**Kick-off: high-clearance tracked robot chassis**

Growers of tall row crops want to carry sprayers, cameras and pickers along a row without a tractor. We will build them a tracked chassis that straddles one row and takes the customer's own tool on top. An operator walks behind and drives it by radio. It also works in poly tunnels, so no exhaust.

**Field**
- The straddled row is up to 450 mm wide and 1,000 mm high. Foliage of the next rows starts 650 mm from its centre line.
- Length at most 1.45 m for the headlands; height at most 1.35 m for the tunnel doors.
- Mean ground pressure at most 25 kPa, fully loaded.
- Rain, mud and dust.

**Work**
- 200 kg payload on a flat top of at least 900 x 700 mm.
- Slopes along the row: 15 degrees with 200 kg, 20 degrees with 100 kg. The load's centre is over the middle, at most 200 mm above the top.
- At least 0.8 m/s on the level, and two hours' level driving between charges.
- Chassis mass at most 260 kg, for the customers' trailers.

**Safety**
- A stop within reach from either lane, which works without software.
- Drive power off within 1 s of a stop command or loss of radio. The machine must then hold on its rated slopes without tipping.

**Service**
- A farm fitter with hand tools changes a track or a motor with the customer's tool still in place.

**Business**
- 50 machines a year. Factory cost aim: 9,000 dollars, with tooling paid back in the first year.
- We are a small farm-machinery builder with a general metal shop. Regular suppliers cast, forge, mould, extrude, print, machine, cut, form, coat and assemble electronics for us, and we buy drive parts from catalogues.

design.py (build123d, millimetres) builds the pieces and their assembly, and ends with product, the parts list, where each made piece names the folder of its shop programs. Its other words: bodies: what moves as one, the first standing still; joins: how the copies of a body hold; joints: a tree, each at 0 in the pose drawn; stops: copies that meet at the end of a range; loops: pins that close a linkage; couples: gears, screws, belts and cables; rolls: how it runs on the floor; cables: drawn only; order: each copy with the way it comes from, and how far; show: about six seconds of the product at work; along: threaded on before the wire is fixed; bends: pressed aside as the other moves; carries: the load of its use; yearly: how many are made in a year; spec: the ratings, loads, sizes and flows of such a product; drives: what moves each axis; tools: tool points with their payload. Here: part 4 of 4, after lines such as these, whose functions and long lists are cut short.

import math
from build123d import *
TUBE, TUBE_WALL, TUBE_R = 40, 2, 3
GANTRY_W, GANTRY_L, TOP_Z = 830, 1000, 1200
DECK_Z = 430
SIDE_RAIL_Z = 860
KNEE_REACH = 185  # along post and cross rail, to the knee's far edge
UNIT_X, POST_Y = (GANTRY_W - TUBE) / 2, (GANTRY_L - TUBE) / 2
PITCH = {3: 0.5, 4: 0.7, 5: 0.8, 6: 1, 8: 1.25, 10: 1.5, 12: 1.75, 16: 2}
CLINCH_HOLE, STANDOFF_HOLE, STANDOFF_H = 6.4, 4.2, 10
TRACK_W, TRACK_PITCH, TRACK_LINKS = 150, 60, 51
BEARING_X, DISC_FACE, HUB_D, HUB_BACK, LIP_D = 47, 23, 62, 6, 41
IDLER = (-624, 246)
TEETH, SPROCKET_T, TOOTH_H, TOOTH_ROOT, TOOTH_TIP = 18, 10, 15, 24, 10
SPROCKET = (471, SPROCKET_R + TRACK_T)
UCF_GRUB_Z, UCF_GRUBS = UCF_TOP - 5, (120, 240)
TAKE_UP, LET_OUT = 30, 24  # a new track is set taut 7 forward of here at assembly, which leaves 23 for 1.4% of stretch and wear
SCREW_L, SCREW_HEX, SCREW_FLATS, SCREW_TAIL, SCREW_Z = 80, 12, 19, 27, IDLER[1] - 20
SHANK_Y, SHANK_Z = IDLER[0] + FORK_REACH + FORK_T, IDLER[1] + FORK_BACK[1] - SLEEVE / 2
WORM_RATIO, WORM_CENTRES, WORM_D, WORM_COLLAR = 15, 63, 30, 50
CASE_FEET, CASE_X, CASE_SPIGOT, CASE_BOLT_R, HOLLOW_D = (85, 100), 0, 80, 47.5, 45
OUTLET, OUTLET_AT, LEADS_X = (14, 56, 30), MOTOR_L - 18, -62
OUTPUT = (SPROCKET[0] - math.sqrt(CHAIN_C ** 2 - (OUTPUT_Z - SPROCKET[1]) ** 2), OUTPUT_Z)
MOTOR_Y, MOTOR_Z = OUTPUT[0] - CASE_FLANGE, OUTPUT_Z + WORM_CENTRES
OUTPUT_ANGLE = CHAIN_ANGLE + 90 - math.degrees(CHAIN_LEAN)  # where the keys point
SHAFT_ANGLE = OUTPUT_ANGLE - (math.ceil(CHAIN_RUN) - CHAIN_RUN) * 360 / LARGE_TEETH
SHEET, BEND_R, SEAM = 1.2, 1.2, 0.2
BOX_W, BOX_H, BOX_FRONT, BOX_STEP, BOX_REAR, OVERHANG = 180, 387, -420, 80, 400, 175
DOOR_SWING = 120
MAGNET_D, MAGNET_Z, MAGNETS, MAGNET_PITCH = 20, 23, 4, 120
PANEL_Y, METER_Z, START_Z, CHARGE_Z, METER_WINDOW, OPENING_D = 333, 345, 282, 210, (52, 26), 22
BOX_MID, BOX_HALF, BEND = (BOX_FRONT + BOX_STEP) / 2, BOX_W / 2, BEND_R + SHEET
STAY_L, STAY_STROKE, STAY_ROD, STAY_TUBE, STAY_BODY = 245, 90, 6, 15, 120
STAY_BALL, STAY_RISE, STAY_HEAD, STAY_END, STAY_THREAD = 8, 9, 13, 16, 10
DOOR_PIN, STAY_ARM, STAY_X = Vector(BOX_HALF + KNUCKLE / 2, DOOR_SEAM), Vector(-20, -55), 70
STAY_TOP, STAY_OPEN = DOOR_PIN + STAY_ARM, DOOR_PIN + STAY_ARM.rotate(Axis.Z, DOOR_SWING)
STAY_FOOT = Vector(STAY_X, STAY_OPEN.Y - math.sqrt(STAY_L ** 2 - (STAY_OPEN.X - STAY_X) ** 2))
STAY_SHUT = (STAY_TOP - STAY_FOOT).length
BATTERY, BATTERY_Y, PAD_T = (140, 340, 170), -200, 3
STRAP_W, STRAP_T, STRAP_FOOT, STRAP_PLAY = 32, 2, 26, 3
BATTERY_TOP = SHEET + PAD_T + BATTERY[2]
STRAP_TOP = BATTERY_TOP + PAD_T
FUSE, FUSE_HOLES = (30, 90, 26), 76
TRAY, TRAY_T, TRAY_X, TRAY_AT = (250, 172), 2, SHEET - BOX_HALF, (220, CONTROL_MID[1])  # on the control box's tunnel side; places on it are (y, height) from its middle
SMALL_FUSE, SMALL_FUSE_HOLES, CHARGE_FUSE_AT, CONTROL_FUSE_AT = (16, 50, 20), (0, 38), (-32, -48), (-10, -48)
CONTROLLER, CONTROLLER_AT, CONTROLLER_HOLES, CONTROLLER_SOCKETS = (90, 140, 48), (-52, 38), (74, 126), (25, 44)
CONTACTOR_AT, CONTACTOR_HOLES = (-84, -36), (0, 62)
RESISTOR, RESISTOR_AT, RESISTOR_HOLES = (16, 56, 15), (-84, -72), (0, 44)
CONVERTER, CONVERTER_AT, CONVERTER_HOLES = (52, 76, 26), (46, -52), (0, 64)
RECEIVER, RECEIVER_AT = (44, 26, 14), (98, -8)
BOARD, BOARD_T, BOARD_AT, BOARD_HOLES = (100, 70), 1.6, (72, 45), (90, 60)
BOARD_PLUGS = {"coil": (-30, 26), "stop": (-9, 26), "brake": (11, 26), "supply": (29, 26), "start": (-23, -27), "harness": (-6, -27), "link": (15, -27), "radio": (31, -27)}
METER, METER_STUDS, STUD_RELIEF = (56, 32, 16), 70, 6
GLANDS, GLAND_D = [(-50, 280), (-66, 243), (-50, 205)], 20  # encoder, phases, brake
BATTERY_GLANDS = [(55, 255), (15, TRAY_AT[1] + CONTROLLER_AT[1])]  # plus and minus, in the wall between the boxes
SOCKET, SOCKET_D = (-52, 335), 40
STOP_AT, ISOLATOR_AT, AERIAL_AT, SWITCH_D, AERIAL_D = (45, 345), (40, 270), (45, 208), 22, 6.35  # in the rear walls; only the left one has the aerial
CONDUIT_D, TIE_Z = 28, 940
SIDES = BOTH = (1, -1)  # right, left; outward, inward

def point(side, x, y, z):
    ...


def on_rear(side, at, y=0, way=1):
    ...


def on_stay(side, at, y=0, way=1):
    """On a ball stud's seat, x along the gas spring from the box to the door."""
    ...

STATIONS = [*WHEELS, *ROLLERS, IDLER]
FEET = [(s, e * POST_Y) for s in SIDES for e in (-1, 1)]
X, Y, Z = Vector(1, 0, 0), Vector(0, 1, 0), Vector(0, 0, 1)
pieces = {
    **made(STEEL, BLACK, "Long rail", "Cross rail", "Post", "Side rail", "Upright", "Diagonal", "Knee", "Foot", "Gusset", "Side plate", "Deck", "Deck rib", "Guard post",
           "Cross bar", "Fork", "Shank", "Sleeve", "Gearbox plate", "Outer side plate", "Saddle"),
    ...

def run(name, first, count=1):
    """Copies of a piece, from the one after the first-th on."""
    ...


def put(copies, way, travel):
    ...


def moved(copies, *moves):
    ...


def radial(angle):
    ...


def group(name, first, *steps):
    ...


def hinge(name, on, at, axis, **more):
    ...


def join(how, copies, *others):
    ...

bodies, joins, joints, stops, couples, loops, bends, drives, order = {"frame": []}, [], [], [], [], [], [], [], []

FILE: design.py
for n, (side, hand) in enumerate(zip(SIDES, ("right", "left"))):
    out = X * side
    own = lambda name, count=1: run(name, n * count, count)
    one = lambda name: own(name)[0]
    handed = lambda name: f"{name}-1" if side > 0 else f"{name} left-1"
    wall, outer_wall, bearers, mount_washers, mount_screws = one("Side plate"), one("Outer side plate"), own("Bearer", 2), own("Mount washer", 4), own("Mount screw", 4)
    keys, chain_keys, set_screws = own("Long key", 2), [one("Short key"), one("Square key")], own("Chain set screw", 2)
    webs, caps, ball_studs, ball_nuts = own("Beam plate", 2), own("Shaft cap", 2), own("Ball stud", 2), own("Ball stud nut", 2)
    wheels = own("Road wheel", 6) + own("Carrier roller", 4) + own("Idler", 2)
    inner_rings, outer_rings, clips = own("Bearing inner ring", 12), own("Bearing outer ring", 12), own("Circlip", 12)
    flanges = list(zip(own("Flange housing", 2), own("Flange outer ring", 2), own("Flange inner ring", 2)))
    hinge_screws, hinge_nuts, leaves = own("Hinge screw", 8), own("Hinge nut", 8), list(zip(own("Fixed leaf", 2), own("Moving leaf", 2)))
    battery_box, control_box, panel, tray_copy = handed("Battery box"), handed("Control box"), ("Meter panel-1", "Side panel-1")[n], one("Drive tray")
    shaft, output, motor, slide, screw, lid = (f"{hand} {name}" for name in ("track", "output", "motor", "idler slide", "tension screw", "door"))

    # Drive: motor, worm gearbox, chain, shaft, track
    bodies[shaft] = [one("Drive shaft"), one("Track sprocket"), one("Sprocket hub"), *own("Hub bolt", 4), one("Hub set screw"), keys[1], chain_keys[1], set_screws[1],
                     one("Large sprocket"), one("Shaft spacer"), caps[1], one("Shaft screw"), *own("Flange inner ring", 2), *own("Grub screw", 4)]
    bodies[output] = [one("Output shaft"), one("Gearbox wheel"), keys[0], chain_keys[0], set_screws[0], one("Small sprocket"), caps[0], one("Shaft bolt"),
                      one("Oval inner ring"), *own("Oval grub screw", 2), one("Sprocket spacer")]
    bodies[motor] = [one("Motor rotor"), one("Gearbox worm")]
    joints += [hinge(shaft, "frame", point(side, 0, *SPROCKET), X), hinge(output, "frame", point(side, 0, *OUTPUT), X), hinge(motor, "frame", point(side, CASE_X, MOTOR_Y, MOTOR_Z), Y)]
    couples += [{"follows": output, "drive": shaft, "between": [one("Small sprocket"), one("Large sprocket")], "belt": one("Chain")},
                {"follows": motor, "drive": output, "ratio": WORM_RATIO, "between": [one("Gearbox worm"), one("Gearbox wheel")], "unit": True}]
    drives.append({"joint": shaft, "by": [one("Motor stator"), one("Motor rotor")], "rated": 145, "peak": 265, "speed": 313, "brake": True})  # 28.75:1, 79% efficient

    # Tensioner
    bodies[slide] = [one("Fork"), one("Shank"), one("Idler axle"), one("Middle spacer"), *own("End spacer", 2), *own("Idler washer", 2), *own("Idler nut", 2), *inner_rings[10:]]
    bodies[screw] = [one("Tension screw"), one("Tension washer"), one("Tension nut")]
    joints += [{"name": slide, "type": "slide", "on": "frame", "moves": slide, "at": point(side, 0, *IDLER), "axis": list(Y), "range": [-TAKE_UP, LET_OUT]},
               hinge(screw, slide, point(side, 0, SHANK_Y, SCREW_Z), Y, range=[360 * mm / PITCH[12] for mm in (-TAKE_UP, LET_OUT)], holds_by=[one("Tension washer"), one("Fork")])]
    couples.append({"follows": slide, "drive": screw, "ratio": PITCH[12] / 360, "between": [one("Nut block"), one("Tension screw")]})
    stops.append({"joint": slide, "at": LET_OUT, "between": [one("Fork"), webs[0]]})
    bends += [[one("Track"), copy] for copy in own("Idler", 2)]  # the idler draws the slack out of the track; at the end of the take-up the screw still fills its block
    joins += join("weld", [one("Shank")], one("Fork"))

    # Wheels
    for k, (wheel_copy, ring, clip) in enumerate(zip(wheels, outer_rings, clips)):
        name = f"{hand} {('front wheel', 'middle wheel', 'rear wheel', 'front roller', 'rear roller', 'idler')[k // 2]} {('outer', 'inner')[k % 2]}"
        bodies[name] = [wheel_copy, ring, clip]
        joints.append(hinge(name, slide if k >= 10 else "frame", point(side, BOTH[k % 2] * BEARING_X, *STATIONS[k // 2]), X))
        couples.append({"follows": name, "drive": shaft, "between": [wheel_copy, one("Track sprocket")], "belt": one("Track")})
        joins += join("press", [ring], wheel_copy)
        order.append(group(name, [wheel_copy], put([ring, inner_rings[k]], -out * BOTH[k % 2], 30), put([clip], -out * BOTH[k % 2], 10)))
    sets = ["@" + step["group"] for step in order[-12:]]

    # Door
    rod, tube, stay = f"{hand} spring rod", f"{hand} spring tube", [on_stay(side, at, STAY_RISE) for at in (STAY_FOOT, STAY_TOP)]
    door_frame = [one("Door stiffener"), *own("Door stile", 2)]
    bodies[lid] = [one("Door"), one("Door rail"), *door_frame, one("Door seal"), ball_studs[1], ball_nuts[1], *own("Corner tab", 2), *own("Moving leaf", 2), *hinge_screws[4:], *hinge_nuts[4:]]
    bodies[rod], bodies[tube] = [one("Gas spring rod")], [one("Gas spring tube")]
    joints += [hinge(lid, "frame", point(side, DOOR_PIN.X, BOX_MID, DECK_Z + DOOR_PIN.Y), Y * -side, range=[0, DOOR_SWING], holds_by=bodies[tube] + bodies[rod]),
               hinge(rod, "frame", stay[0].position, Y),
               {"name": tube, "type": "slide", "on": rod, "moves": tube, "at": list(stay[1].position), "axis": list(stay[1].x_axis.direction),
                "range": [STAY_L - STAY_STROKE - STAY_SHUT, STAY_L - STAY_SHUT]}]
    loops.append({"between": [tube, lid], "at": list(stay[1].position), "axis": list(Y)})
    stops += [{"joint": lid, "at": 0, "between": [one("Door"), own("Door magnet", MAGNETS)[0]]}, {"joint": lid, "at": DOOR_SWING, "between": bodies[tube] + bodies[rod]}]
    joins += join("glue", [one("Door seal"), *own("Corner tab", 2)], one("Door")) + join("press", hinge_nuts[4:], one("Door"))
    joins += join("weld", [one("Door rail"), *door_frame], one("Door")) + join("weld", door_frame, one("Door rail"))

    # Stop button and isolator
    button, isolator, key_axis = f"{hand} stop button", f"{hand} isolator", list(on_rear(side, ISOLATOR_AT).position)
    bodies[button], bodies[isolator] = [one("Stop button head")], [one("Isolator key")]
    joints += [{"name": button, "type": "slide", "on": "frame", "moves": button, "at": list(on_rear(side, STOP_AT).position), "axis": list(-Y), "range": [0, 5],
                "holds_by": [one("Stop button head"), one("Stop button body")]},
               hinge(isolator, "frame", key_axis, Y, range=[0, 90], holds_by=[one("Isolator key"), one("Isolator body")])]

    # Weldments and inserts
    joins += join("weld", [wall, *own("Foot nut", 4), *own("Deck nut", 2)], one("Deck")) + join("weld", own("Deck rib", 6), one("Deck"), wall)
    joins += join("weld", own("Flange nut", 8)[4:] + own("Saddle", 4)[2:] + bearers[1:], wall)
    joins += join("weld", own("Flange nut", 8)[:4] + own("Saddle", 4)[:2] + bearers[:1] + own("Guard post", 2) + own("Plate lug", 5), outer_wall)
    joins += join("weld", own("Cross bar", 12) + own("Stub axle", 5) + [one("Sleeve"), one("Nut block")], *webs)
    joins += join("weld", [one("Bearing bracket")], one("Gearbox plate")) + join("press", [one("Oil hole nut")], one("Guard face"))
    joins += join("press", own("Hood nut", 4), battery_box) + join("glue", [one("Hood seal")], one("Motor hood"))
    joins += join("weld", [one("Guard rim")], one("Guard face")) + join("weld", [control_box], battery_box, one("Panel frame"), *own("Wall stud", 6))
    joins += join("weld", own("Panel hook", 2) + own("Meter stud", 2), panel) + join("press", own("Panel nut", 2), control_box) + join("glue", [one("Panel seal")], one("Panel frame"))
    joins += join("weld", own("Box foot", 4) + own("Jamb", 2) + own("Strap stud", 2) + [one("Spring bracket"), one("Panel frame")], battery_box)
    joins += join("press", hinge_nuts[:4], battery_box) + join("glue", own("Door magnet", MAGNETS) + [one("Battery pad"), one("Lip seal"), one("Corner guard")], battery_box)
    joins += join("press", own("Fuse stud", 2), one("Battery strap")) + join("glue", [one("Strap pad")], one("Battery strap")) + join("press", own("Tray stud", 8) + own("Standoff", 4), tray_copy)

    # Sub-assemblies
    order += [
        group(f"{hand} fork", [one("Fork")], put([one("Shank")], Y, 20), put([one("Tension screw")], Y, 35), put([one("Tension washer")], -Y, 25), put([one("Tension nut")], -Y, 25)),
        group(f"{hand} idler pair", [one("Middle spacer")], *[put([copies[k]], out * BOTH[k], 30) for copies in (sets[10:], own("End spacer", 2)) for k in (0, 1)]),
        group(f"{hand} sprocket", [one("Drive shaft")], put([keys[1]], radial(SHAFT_ANGLE), 10),
              put([one("Sprocket hub")], out, 185), put([one("Hub set screw")], radial(SHAFT_ANGLE), 15), put([one("Shaft spacer")], out, 130),
              put([one("Track sprocket")], -out, 140), put(own("Hub bolt", 4), -out, 25)),
        group(f"{hand} housing", [one("Deck")], put(own("Foot nut", 4) + own("Deck nut", 2) + own("Deck rib", 6), -Z, 10), put([wall], -out, 10),
              put(own("Flange nut", 8)[4:] + own("Saddle", 4)[2:] + bearers[1:], out, 10)),
        group(f"{hand} outer wall", [outer_wall], put(own("Flange nut", 8)[:4] + own("Saddle", 4)[:2] + bearers[:1] + own("Plate lug", 5), -out, 10), put(own("Guard post", 2), out, 10)),
        group(f"{hand} mount", [one("Gearbox plate")], put([one("Bearing bracket")], out, 10)),
        group(f"{hand} plug-in shaft", [one("Output shaft")], put(keys[:1], radial(OUTPUT_ANGLE), 10)),
        group(f"{hand} gearbox", [one("Gearbox case"), one("Gearbox worm"), one("Gearbox wheel")], put([f"@{hand} mount"], out, 150), put(own("Gearbox screw", 4), -Z, 25),
              put([f"@{hand} plug-in shaft"], out, 145), put(caps[:1], -out, 5), put([one("Shaft bolt")], -out, 25),
              put([one("Shutter")], out, 85), put([one(f"Oval {name}") for name in ("housing", "outer ring", "inner ring")], out, 85),
              *[put(own(name, 2), out, 35) for name in ("Oval washer", "Oval bolt")], *[put([copy], radial(OUTPUT_ANGLE + a), 15) for copy, a in zip(own("Oval grub screw", 2), UCF_GRUBS)],
              put([one("Sprocket spacer")], out, 45), put(chain_keys[:1], radial(OUTPUT_ANGLE), 10)),
        group(f"{hand} guard", [one("Guard face")], put([one("Oil hole nut")], -out, 5), put([one("Guard rim")], -out, 10), put([one("Oil hole screw")], out, 10)),
        group(f"{hand} hood", [one("Motor hood")], put([one("Hood seal")], Y, 5)),
        group(f"{hand} door", [one("Door")], put(hinge_nuts[4:], -out, 5), put([one("Door rail")], -out, 5), put(own("Door stile", 2), -out, 5), put([one("Door seal")], -out, 5),
              *[put([copy], Y * way, 40) for copy, way in zip(own("Corner tab", 2), (-1, 1))]),
        group(f"{hand} gas spring", [one("Gas spring tube"), one("Gas spring rod"), *ball_studs], put([one("Door stiffener")], -Y, 15), put(ball_nuts[1:], -Y, 10)),
        group(f"{hand} strap", [one("Battery strap")], put(own("Fuse stud", 2), -Z, 15), put([one("Strap pad")], -Z, 10),
              put([one("Fuse")], Z, 15), put(own("Fuse nut", 2), Z, 12)),
        group(f"{hand} tray", [tray_copy], put(own("Tray stud", 8) + own("Standoff", 4), -out, 15),
              put([one("Contactor"), one("Precharge resistor"), one("Charge fuse"), one("Control fuse")] + ["Receiver-1"] * n, out, 15),
              put(own("Stud nut", 8), out, 12), put([one("Logic board")], out, 10), put(own("Board screw", 4), out, 10)),
        group(f"{hand} panel", [panel], put(own("Panel hook", 2) + own("Meter stud", 2), -out, 30), put([one("Battery meter")], -out, 30), put(own("Meter nut", 2), -out, 30),
              put([one("Start button"), one("Charging socket")], out, 30), put([one("Start button nut"), one("Charging socket nut")], -out, 30)),
    ]
    from_side = lambda copies, back=60: moved(copies, -Y * back, out * 190)
    through_door = lambda copies, forward: moved(copies, -Y * forward, out * 200)
    aerial = [put(["Aerial-1"], Y, 15), from_side(["Aerial nut-1"])] * n
    fit_discs = lambda k: [put(copies[k:10:2], out * BOTH[k], 30) for copies in (sets, own("Axle cap", 10), own("Wheel screw", 10))]
    bolt_wall = lambda k: [put(own("Frame bolt", 24)[12 * k:12 * k + 12], out * BOTH[k], 25), put(list(flanges[k]), out * BOTH[k], 90),
                           *[put(own(name, 8)[4 * k:4 * k + 4], out * BOTH[k], 35) for name in ("Flange washer", "Flange bolt")]]
    screw_mount = lambda k: [*[moved([copy], Z * 30, Y * way * 70) for copy, way in zip(mount_washers[k:k + 2], (-1, 1))], put(mount_screws[k:k + 2], Z, 50)]

    # The boxes are fitted out and wired through their open outer sides; the unit is built on its wheel beam, and closed by its outer side plate
    order += [
        group(f"{hand} boxes", [battery_box], moved(hinge_nuts[:4], -out * 10, -Z * 60, out * 30), put(own("Hood nut", 4), Y, 10),
              put(own("Box foot", 4)[:2], -Y, 10), put(own("Box foot", 4)[2:], Y, 10), moved([one("Spring bracket")], Y * 30, out * 40), put(own("Jamb", 2), out, 10),
              moved(own("Strap stud", 2), Z * 60, out * 120), put([control_box], Y, 10), from_side(own("Panel nut", 2)), put(own("Wall stud", 6), out, 190), put([one("Panel frame")], out, 190),
              from_side(own("Battery gland", 2), 25), from_side(own("Battery gland nut", 2), -20),
              put(own("Gland", 3) + [one("Harness socket")], Y, 30), from_side(own("Gland nut", 3) + [one("Socket nut")]), *aerial,
              from_side([one("Isolator body")]), put([one("Isolator nut")], Y, 20), {**put([one("Isolator key")], Y, 20), "turn": {"at": key_axis, "axis": list(Y), "angle": 90}},
              put([one("Stop button body"), one("Stop button head")], Y, 55), from_side([one("Stop button nut")]),
              put([f"@{hand} tray"], out, 190), put([one("Motor controller"), one("Converter")], out, 190), put(own("Wall nut", 6), out, 190),
              put([one("Panel seal")], out, 10), moved([f"@{hand} panel"], Y * 10, out * 40), put(own("Panel screw", 2), Y, 12),
              put(own("Door magnet", MAGNETS), out, 5), moved([one("Lip seal")], -Z * 20, out * 30), put([one("Corner guard")], -out, 10)),
        group(f"{hand} unit", webs[1:], put([one("Sleeve")], out, 10), put([one("Nut block")], out, 40), put(own("Cross bar", 12), out, 80), put(webs[:1], out, 80), put(own("Stub axle", 5), out, 120),
              put([f"@{hand} fork"], -Y, 140),  # the tension screw is turned into its block as the fork goes in
              put([f"@{hand} idler pair"], -Y, 150), put([one("Idler axle")], out, 200),
              *[put([own(name, 2)[k]], out * BOTH[k], 30) for name in ("Idler washer", "Idler nut") for k in (0, 1)],
              *fit_discs(1), put([f"@{hand} housing"], -out, 200), *bolt_wall(1), put([f"@{hand} gearbox"], out, 180), *screw_mount(0),
              # The endless track is pulled on from the open side, together with the sprocket's shaft and with the idler let back
              put([f"@{hand} sprocket"], out, 230), *fit_discs(0), {"put": [one("Track")], "in_place": "wound"},
              put([f"@{hand} outer wall"], out, 150), *bolt_wall(0), *screw_mount(2),
              *[put([copy], radial(SHAFT_ANGLE + a), 15) for copy, a in zip(own("Grub screw", 4), 2 * UCF_GRUBS)], put([one("Guard back")], out, 100),
              put([chain_keys[1]], radial(SHAFT_ANGLE), 10), put([one("Small sprocket"), one("Large sprocket")], out, 45), put(caps[1:], out, 5), put([one("Shaft screw")], out, 25),
              *[put([copy], radial(a), 20) for copy, a in zip(set_screws, (OUTPUT_ANGLE, SHAFT_ANGLE))],
              {"put": [one("Chain")], "in_place": "opened"}, put([f"@{hand} guard"], out, 100), put(own("Guard screw", 2), out, 15),
              moved([f"@{hand} boxes"], Z * 2, -out * 200), put(own("Box screw", 4), Z, 20),
              through_door([one("Motor stator"), one("Motor rotor")], 225), through_door(own("Motor screw", 4), 250), through_door([f"@{hand} hood"], 60), through_door(own("Hood screw", 4), 100),
              # The stiffener is welded to door and rail before coating; gas spring, at full length, and battery go in with the door swung up
              moved([f"@{hand} gas spring"], Y * 15, out * 60), moved(ball_nuts[:1], -Y * 9, -out * 30, Y * 60, out * 80),
              moved([one("Battery pad")], Z * 40, out * 170), moved([one("Battery")], Z * 40, out * 170),
              moved([f"@{hand} strap"], Z * 40, out * 170), moved(own("Strap nut", 2), Z * 60, out * 120),
              put([f"@{hand} door"], out, 35), *[put(list(pair), out, 10) for pair in leaves], put(hinge_screws, out, 12)),
    ]

    # Gantry side: the posts stand on their feet, the truss lies between them
    posts, feet, diagonals, knees = own("Post", 2), own("Foot", 2), own("Diagonal", 2), own("Knee", 3)
    legs = [posts[0], one("Upright"), posts[1]]
    joins += join("weld", legs + diagonals + run("Cross rail", 0, 3), one("Long rail")) + join("weld", legs + diagonals, one("Side rail")) + join("weld", diagonals, one("Upright"))
    for k in (0, 1):
        joins += join("weld", own("Gusset", 8)[4 * k:4 * k + 4], posts[k], feet[k]) + join("weld", [feet[k], diagonals[k]], posts[k])
    for k in (0, 1, 2):
        joins += join("weld", [knees[k]], legs[k], f"Cross rail-{k + 1}")
    order.append(group(f"{hand} truss", [one("Long rail")], put(legs, -Z, 20), put([one("Side rail")], out, 50), put(diagonals, out, 50), put(feet, -Z, 10),
                       *[put(own("Gusset", 8)[k::4], X * way, 80) for k, way in enumerate((1, 1, -1, 1))]))

joins += join("glue", ["Receiver-1"], "Drive tray-2")  # by double-sided foam tape
joins += [[f"Post tie-{k}", f"Post-{2 * k}", "tie"] for k in (1, 2)] + join("tie", run("Rail tie", 0, 2), "Cross rail-3")
order += [
    group("gantry", ["@right truss"], put(run("Cross rail", 0, 3), Z, 50), put(["@left truss"], -X, 20), put(run("Knee", 0, 6), -Z, 50)),
    {"put": ["@right unit"]}, put(["@left unit"], -X, 100), moved(["@gantry"], Z * 150, X * 1050), put(run("Harness plug", 0, 2), Y, 15),
    *[moved(run("Foot screw", 4 * k, 4), Z * 55, Y * math.copysign(120, y)) for k, (_, y) in enumerate(FEET)],
    {"put": run("Post tie", 0, 2) + run("Rail tie", 0, 2), "in_place": "tied"},
]


def cable(side, d, colour, *corners):
    """Straight runs through corners in a unit (x, y, z), or in the other unit if a corner ends in -1, bent to 3.2 diameters."""
    corners = [Vector(point(side * math.prod(p[3:]), *p[:3])) for p in corners]
    ways = [(b - a).normalized() for a, b in zip(corners, corners[1:])]
    through = [(corners[0], ways[0])]
    for p, a, b in zip(corners[1:], ways, ways[1:]):
        back = 3.2 * d * math.tan(math.radians(a.get_angle(b)) / 2)
        through += [(p - a * back, a), (p + b * back, b)]
    return {"d": d, "finish": f"{colour} rubber", "through": [["frame", list(p), list(way)] for p, way in through + [(corners[-1], ways[-1])]]}


def down_to(terminal, z):
    return (terminal[0], terminal[1], z), terminal


def out_to(terminal, x):
    return terminal, (x, terminal[1], terminal[2])


def from_panel(z, deep, x, y):
    """From the panel's back in a loop toward the front, long enough for the panel to be laid beside the box."""
    return *out_to((BOX_HALF - deep, PANEL_Y, DECK_Z + z), x), (x, y, DECK_Z + z)


def from_rear_wall(at, deep, y):
    return (at[0], BOX_REAR - deep, DECK_Z + at[1]), (at[0], y, DECK_Z + at[1])


def through(gland, aside):
    """Through the wall between the boxes, from the battery's side."""
    return [(gland[0] + aside, BOX_STEP + y, DECK_Z + gland[1]) for y in (-45, 22)]


def on_unit(at, y, z, high):
    return TRAY_X + TRAY_T + high, TRAY_AT[0] + at[0] + y, DECK_Z + TRAY_AT[1] + at[1] + z


def to_board(side, name, x):
    y, z = BOARD_PLUGS[name]
    return out_to(on_unit(BOARD_AT, y, side * z, STANDOFF_H + BOARD_T - TRAY_T), x)[::-1]


def motor_lead(side, d, socket_z, run_z, gland, *inside):
    """From its plug on the motor back along the gearbox's top, and in a loop through its gland; the loop lets the gearbox slide."""
    x, z, loop, plug_y = gland[0], DECK_Z + gland[1], BOX_REAR + 26 + 4 * d, MOTOR_Y - OUTLET_AT + OUTLET[2] / 2
    beside = [(LEADS_X, y, MOTOR_Z + socket_z) for y in (plug_y, plug_y + 40)] + [(LEADS_X, y, run_z) for y in (MOTOR_Y, BOX_REAR + 20)]
    return cable(side, d, "black", *beside, (x, loop, run_z), (x, loop, z), (x, BOX_REAR - 32, z), *inside)


PLUS, MINUS, CHARGE_PLUS, CHARGE_MINUS = [(x, BATTERY_Y + BATTERY[1] / 2 - 30, DECK_Z + BATTERY_TOP + z) for x, z in ((50, 12), (-50, 12), (30, 0), (-30, 0))]
FUSE_IN, FUSE_OUT = [(0, BATTERY_Y + y, DECK_Z + STRAP_TOP + STRAP_T + FUSE[2]) for y in (-20, 20)]
B_PLUS, B_MINUS, TAP_MINUS, PHASES, ENCODER, LINK = [on_unit(CONTROLLER_AT, e * CONTROLLER_SOCKETS[1], k * CONTROLLER_SOCKETS[0], CONTROLLER[2] + 8) for e in (-1, 1) for k in (-1, 0, 1)]
MAIN_OUT, MAIN_IN, TAP_OUT, TAP_IN, COIL = [on_unit(CONTACTOR_AT, *p) for p in ((-11, 0, 68), (11, 0, 68), (-11, -5.5, 68), (11, -5.5, 68), (20, 14, 12))]
RESISTOR_OUT, RESISTOR_IN = [on_unit(RESISTOR_AT, y, 0, RESISTOR[2]) for y in (-11, 11)]
CONVERTER_PLUS, CONVERTER_MINUS, CONVERTER_OUT = [on_unit(CONVERTER_AT, y, z, CONVERTER[2]) for y, z in ((-16, -4), (-16, 4), (16, 4))]
RADIO_OUT, RADIO_IN = [on_unit(RECEIVER_AT, y, 0, RECEIVER[2]) for y in (-8, 10)]
CHARGE_IN, CHARGE_OUT, CONTROL_IN, CONTROL_OUT, METER_FEED = [on_unit(at, y, z, SMALL_FUSE[2]) for at, y, z in (
    (CHARGE_FUSE_AT, 0, -6), (CHARGE_FUSE_AT, 0, 6), (CONTROL_FUSE_AT, 0, 6), (CONTROL_FUSE_AT, 3, -6), (CONTROL_FUSE_AT, -3, -6))]
SWITCH_IN, SWITCH_OUT, SWITCH_TAP = [(ISOLATOR_AT[0] + x, ISOLATOR_AT[1] + z) for x, z in ((0, -13), (2.5, 13), (-4, 13))]
BESIDE = -(TUBE + CONDUIT_D + 1) / 2
KNEE_SIDE = KNEE_REACH + (CONDUIT_D + 1) / 2 * (math.sqrt(2) - 1)
CONDUIT = [(SOCKET[0], BOX_REAR + 44, DECK_Z + SOCKET[1] + 32), (SOCKET[0], BOX_REAR + 44, DECK_Z + SOCKET[1] + 55), (BESIDE, POST_Y, SIDE_RAIL_Z + 35),
           (BESIDE, POST_Y, TOP_Z - TUBE - KNEE_SIDE), (-TUBE / 2 - KNEE_SIDE, POST_Y, TOP_Z - TUBE / 2 + BESIDE)]

# Supply rails. Each unit has its own, from its own pack; the two packs are never joined, and no motor current crosses the gantry.
#   48 V, 26 A rated and 48 A peak for 10 s, which holds the gearbox to its 140 N m: pack (60 A), 40 A fuse, isolator, contactor, motor controller; 10 mm2.
#   48 V, 0.25 A: the precharge resistor across the contactor fills the controller's capacitors within 3 s of the key; the board closes the contactor at 90%.
#   48 V, 2 A: from the isolator through the 5 A control fuse to converter and battery meter.
#   54.6 V, 8 A: from the charging socket through the 10 A charge fuse to the pack's charge port.
#   24 V, 3 A: converter to logic board and the controller's logic; through the stop loop to contactor coil (0.25 A), brake (0.7 A) and the controller's safe-torque-off input.
#   5 V, 0.5 A: regulator on the logic board, for its microcontroller, the bus driver and the receiver.
# Loads and inputs, in each unit
#   Motor: the controller (60 A), by the phase cable of 3 x 6 mm2. Encoder: the controller, by the encoder cable.
#   Brake: the board's brake plug, by its own cable. Contactor: the board's coil plug; its auxiliary contact comes back there, and the board won't start on a welded one.
#   Stop buttons: each unit's loop runs through one contact of its own button and, by the cross harness, one of the other's. Either button, or a pulled plug,
#   takes away the torque of both motors, drops both contactors and sets both brakes without software.
#   Start button: the board's start plug. Receiver: the left board's radio plug. Controller: the board's link plug.
#   Cross harness, 7 x 1 mm2: the two stop loops and the RS-485 bus of boards and controllers, with its ground. It is dead when both keys are out.
# Rated load: 200 kg on 15 degrees and 100 kg on 20, its centre over the gantry's middle and no more than 200 above the rails.
#   There the slope pulls with 1120 N at most, and it takes 1890 N at the tracks to lift the front end, and more to lift the rear.
# Stopping: each brake is set to 3.5 N m on test. The two give 1170 N at the tracks, 1510 N with the gears' friction and 1710 N at most with the tracks' drag.
#   When the motors hold back with more than 300 N, the boards cut the speed to 0.3 m/s, too slow to tip it even on locked tracks.
#   The controllers ramp at 1 m/s2. When the transmitter's stop is pressed, or radio or bus fall silent for 0.1 s, they ramp down, and drive power is off within 0.5 s:
#   0.3 s after the stop or the last good frame the boards set the brakes; at 0.4 s the controllers switch their bridges off, by their own time-out if the bus is silent;
#   at 0.45 s the boards drop the contactors, which then carry no current.
cables = [cable(1, CONDUIT_D, "black", *CONDUIT, *[(*p, -1) for p in CONDUIT[::-1]])]
for s in SIDES:
    cables += [
        # Pack to controller
        cable(s, 7, "red", *down_to(PLUS, 660)[::-1], (50, BATTERY_Y + 50, 660), *down_to(FUSE_IN, 665)),
        cable(s, 7, "red", *down_to(FUSE_OUT, 685)[::-1], *through(BATTERY_GLANDS[0], -2.5), *from_rear_wall(SWITCH_IN, 50, 310)[::-1]),
        cable(s, 7, "red", *from_rear_wall(SWITCH_OUT, 50, 300), *out_to(MAIN_IN, 28)[::-1]),
        cable(s, 7, "red", *out_to(MAIN_OUT, 6), *out_to(B_PLUS, 6)[::-1]),
        cable(s, 7, "black", *down_to(MINUS, B_MINUS[2])[::-1], through(BATTERY_GLANDS[1], -2.5)[0], *out_to(B_MINUS, BATTERY_GLANDS[1][0] - 2.5)[::-1]),
        *[cable(s, 2, "red", *out_to(tap, -8), *out_to(end, -8)[::-1]) for tap, end in ((TAP_IN, RESISTOR_IN), (TAP_OUT, RESISTOR_OUT))],
        # Charging
        cable(s, 3, "red", *from_panel(CHARGE_Z + 3, 24, 50, 120), (10, 120, 625), (-10, 188, 625), *out_to(CHARGE_IN, -10)[::-1]),
        cable(s, 3, "red", *out_to(CHARGE_OUT, 70), *through(BATTERY_GLANDS[0], 3.5)[::-1], *down_to(CHARGE_PLUS, 665)),
        cable(s, 3, "black", *from_panel(CHARGE_Z - 3, 24, 54, 112), (30, 112, 700), *through(BATTERY_GLANDS[1], 3.5)[::-1], *down_to(CHARGE_MINUS, 735)),
        # Control supply and panel
        cable(s, 3, "red", *from_rear_wall(SWITCH_TAP, 50, 320), *out_to(CONTROL_IN, 10)[::-1]),
        cable(s, 3, "red", *out_to(CONTROL_OUT, -45), *out_to(CONVERTER_PLUS, -45)[::-1]),
        cable(s, 3, "black", *out_to(CONVERTER_MINUS, -25), (10, 190, 735), *out_to(TAP_MINUS, 0)[::-1]),
        cable(s, 5, "grey", *out_to(CONVERTER_OUT, -22), *to_board(s, "supply", -22)),
        cable(s, 2, "red", *from_panel(METER_Z - 5, SHEET + METER[2], 58, 130), (40, 150, 720), *out_to(METER_FEED, 40)[::-1]),
        cable(s, 2, "black", *from_panel(METER_Z + 5, SHEET + METER[2], 58, 110), *out_to((*TAP_MINUS[:2], TAP_MINUS[2] + 5), 10)[::-1]),
        cable(s, 4, "blue", *from_panel(START_Z, 24, 52, 150), (52, 150, 750), *to_board(s, "start", 20)),
        # Board
        cable(s, 6, "grey", *out_to(COIL, -45), (-45, 235, 695), *to_board(s, "coil", -35)),
        cable(s, 6, "yellow", *from_rear_wall(STOP_AT, 47, 320), *to_board(s, "stop", 5)),
        cable(s, 6, "grey", *out_to(LINK, -5), *to_board(s, "link", -5)),
        cable(s, 8, "grey", *from_rear_wall(SOCKET, 22, 345), *to_board(s, "harness", -40)),
        # Motor
        motor_lead(s, 12, 18, 590, GLANDS[1], (-40, 335, 673), (25, 290, 690), *out_to(PHASES, 12)[::-1]),
        motor_lead(s, 8, -16, 568, GLANDS[0], (-12, 320, 745), *out_to(ENCODER, 0)[::-1]),
        motor_lead(s, 6, 0, 578, GLANDS[2], (-20, 330, 650), *to_board(s, "brake", -30)),
    ]
cables += [cable(-1, 3, "grey", *out_to(RADIO_OUT, -55), *to_board(-1, "radio", -55)),
           cable(-1, 2, "black", *from_rear_wall(AERIAL_AT, 9, 345), *out_to(RADIO_IN, -5)[::-1])]

product = {
    "name": "High-clearance tracked robot chassis",
    "yearly": 50,
    "pieces": pieces, "bodies": bodies, "joins": joins, "joints": joints, "stops": stops, "couples": couples, "loops": loops, "bends": bends, "drives": drives,
    "rolls": {"along": list(-Y), "wheels": []},
    "tools": [{"on": "Cross rail-2", "at": [0, 0, TOP_Z], "payload_kg": 200}],
    "carries": [{"on": run("Long rail", 0, 2), "newtons": 2000}],
    "cables": cables,
    "order": order,
    "show": [*[{"move": {"right track": turn, "left track": turn, "roll": turn / 360 * TEETH * TRACK_PITCH}, "seconds": 2.2} for turn in (360, 0)],
             *[{"move": {"right door": swing, "left door": swing}, "seconds": 1} for swing in (DOOR_SWING, 0)]],
    "spec": {"grams": 200000,
             "volts": 48, "watts": 2000, "loads": [{"joint": drive["joint"], "newton_metres": drive["rated"]} for drive in drives]},
}
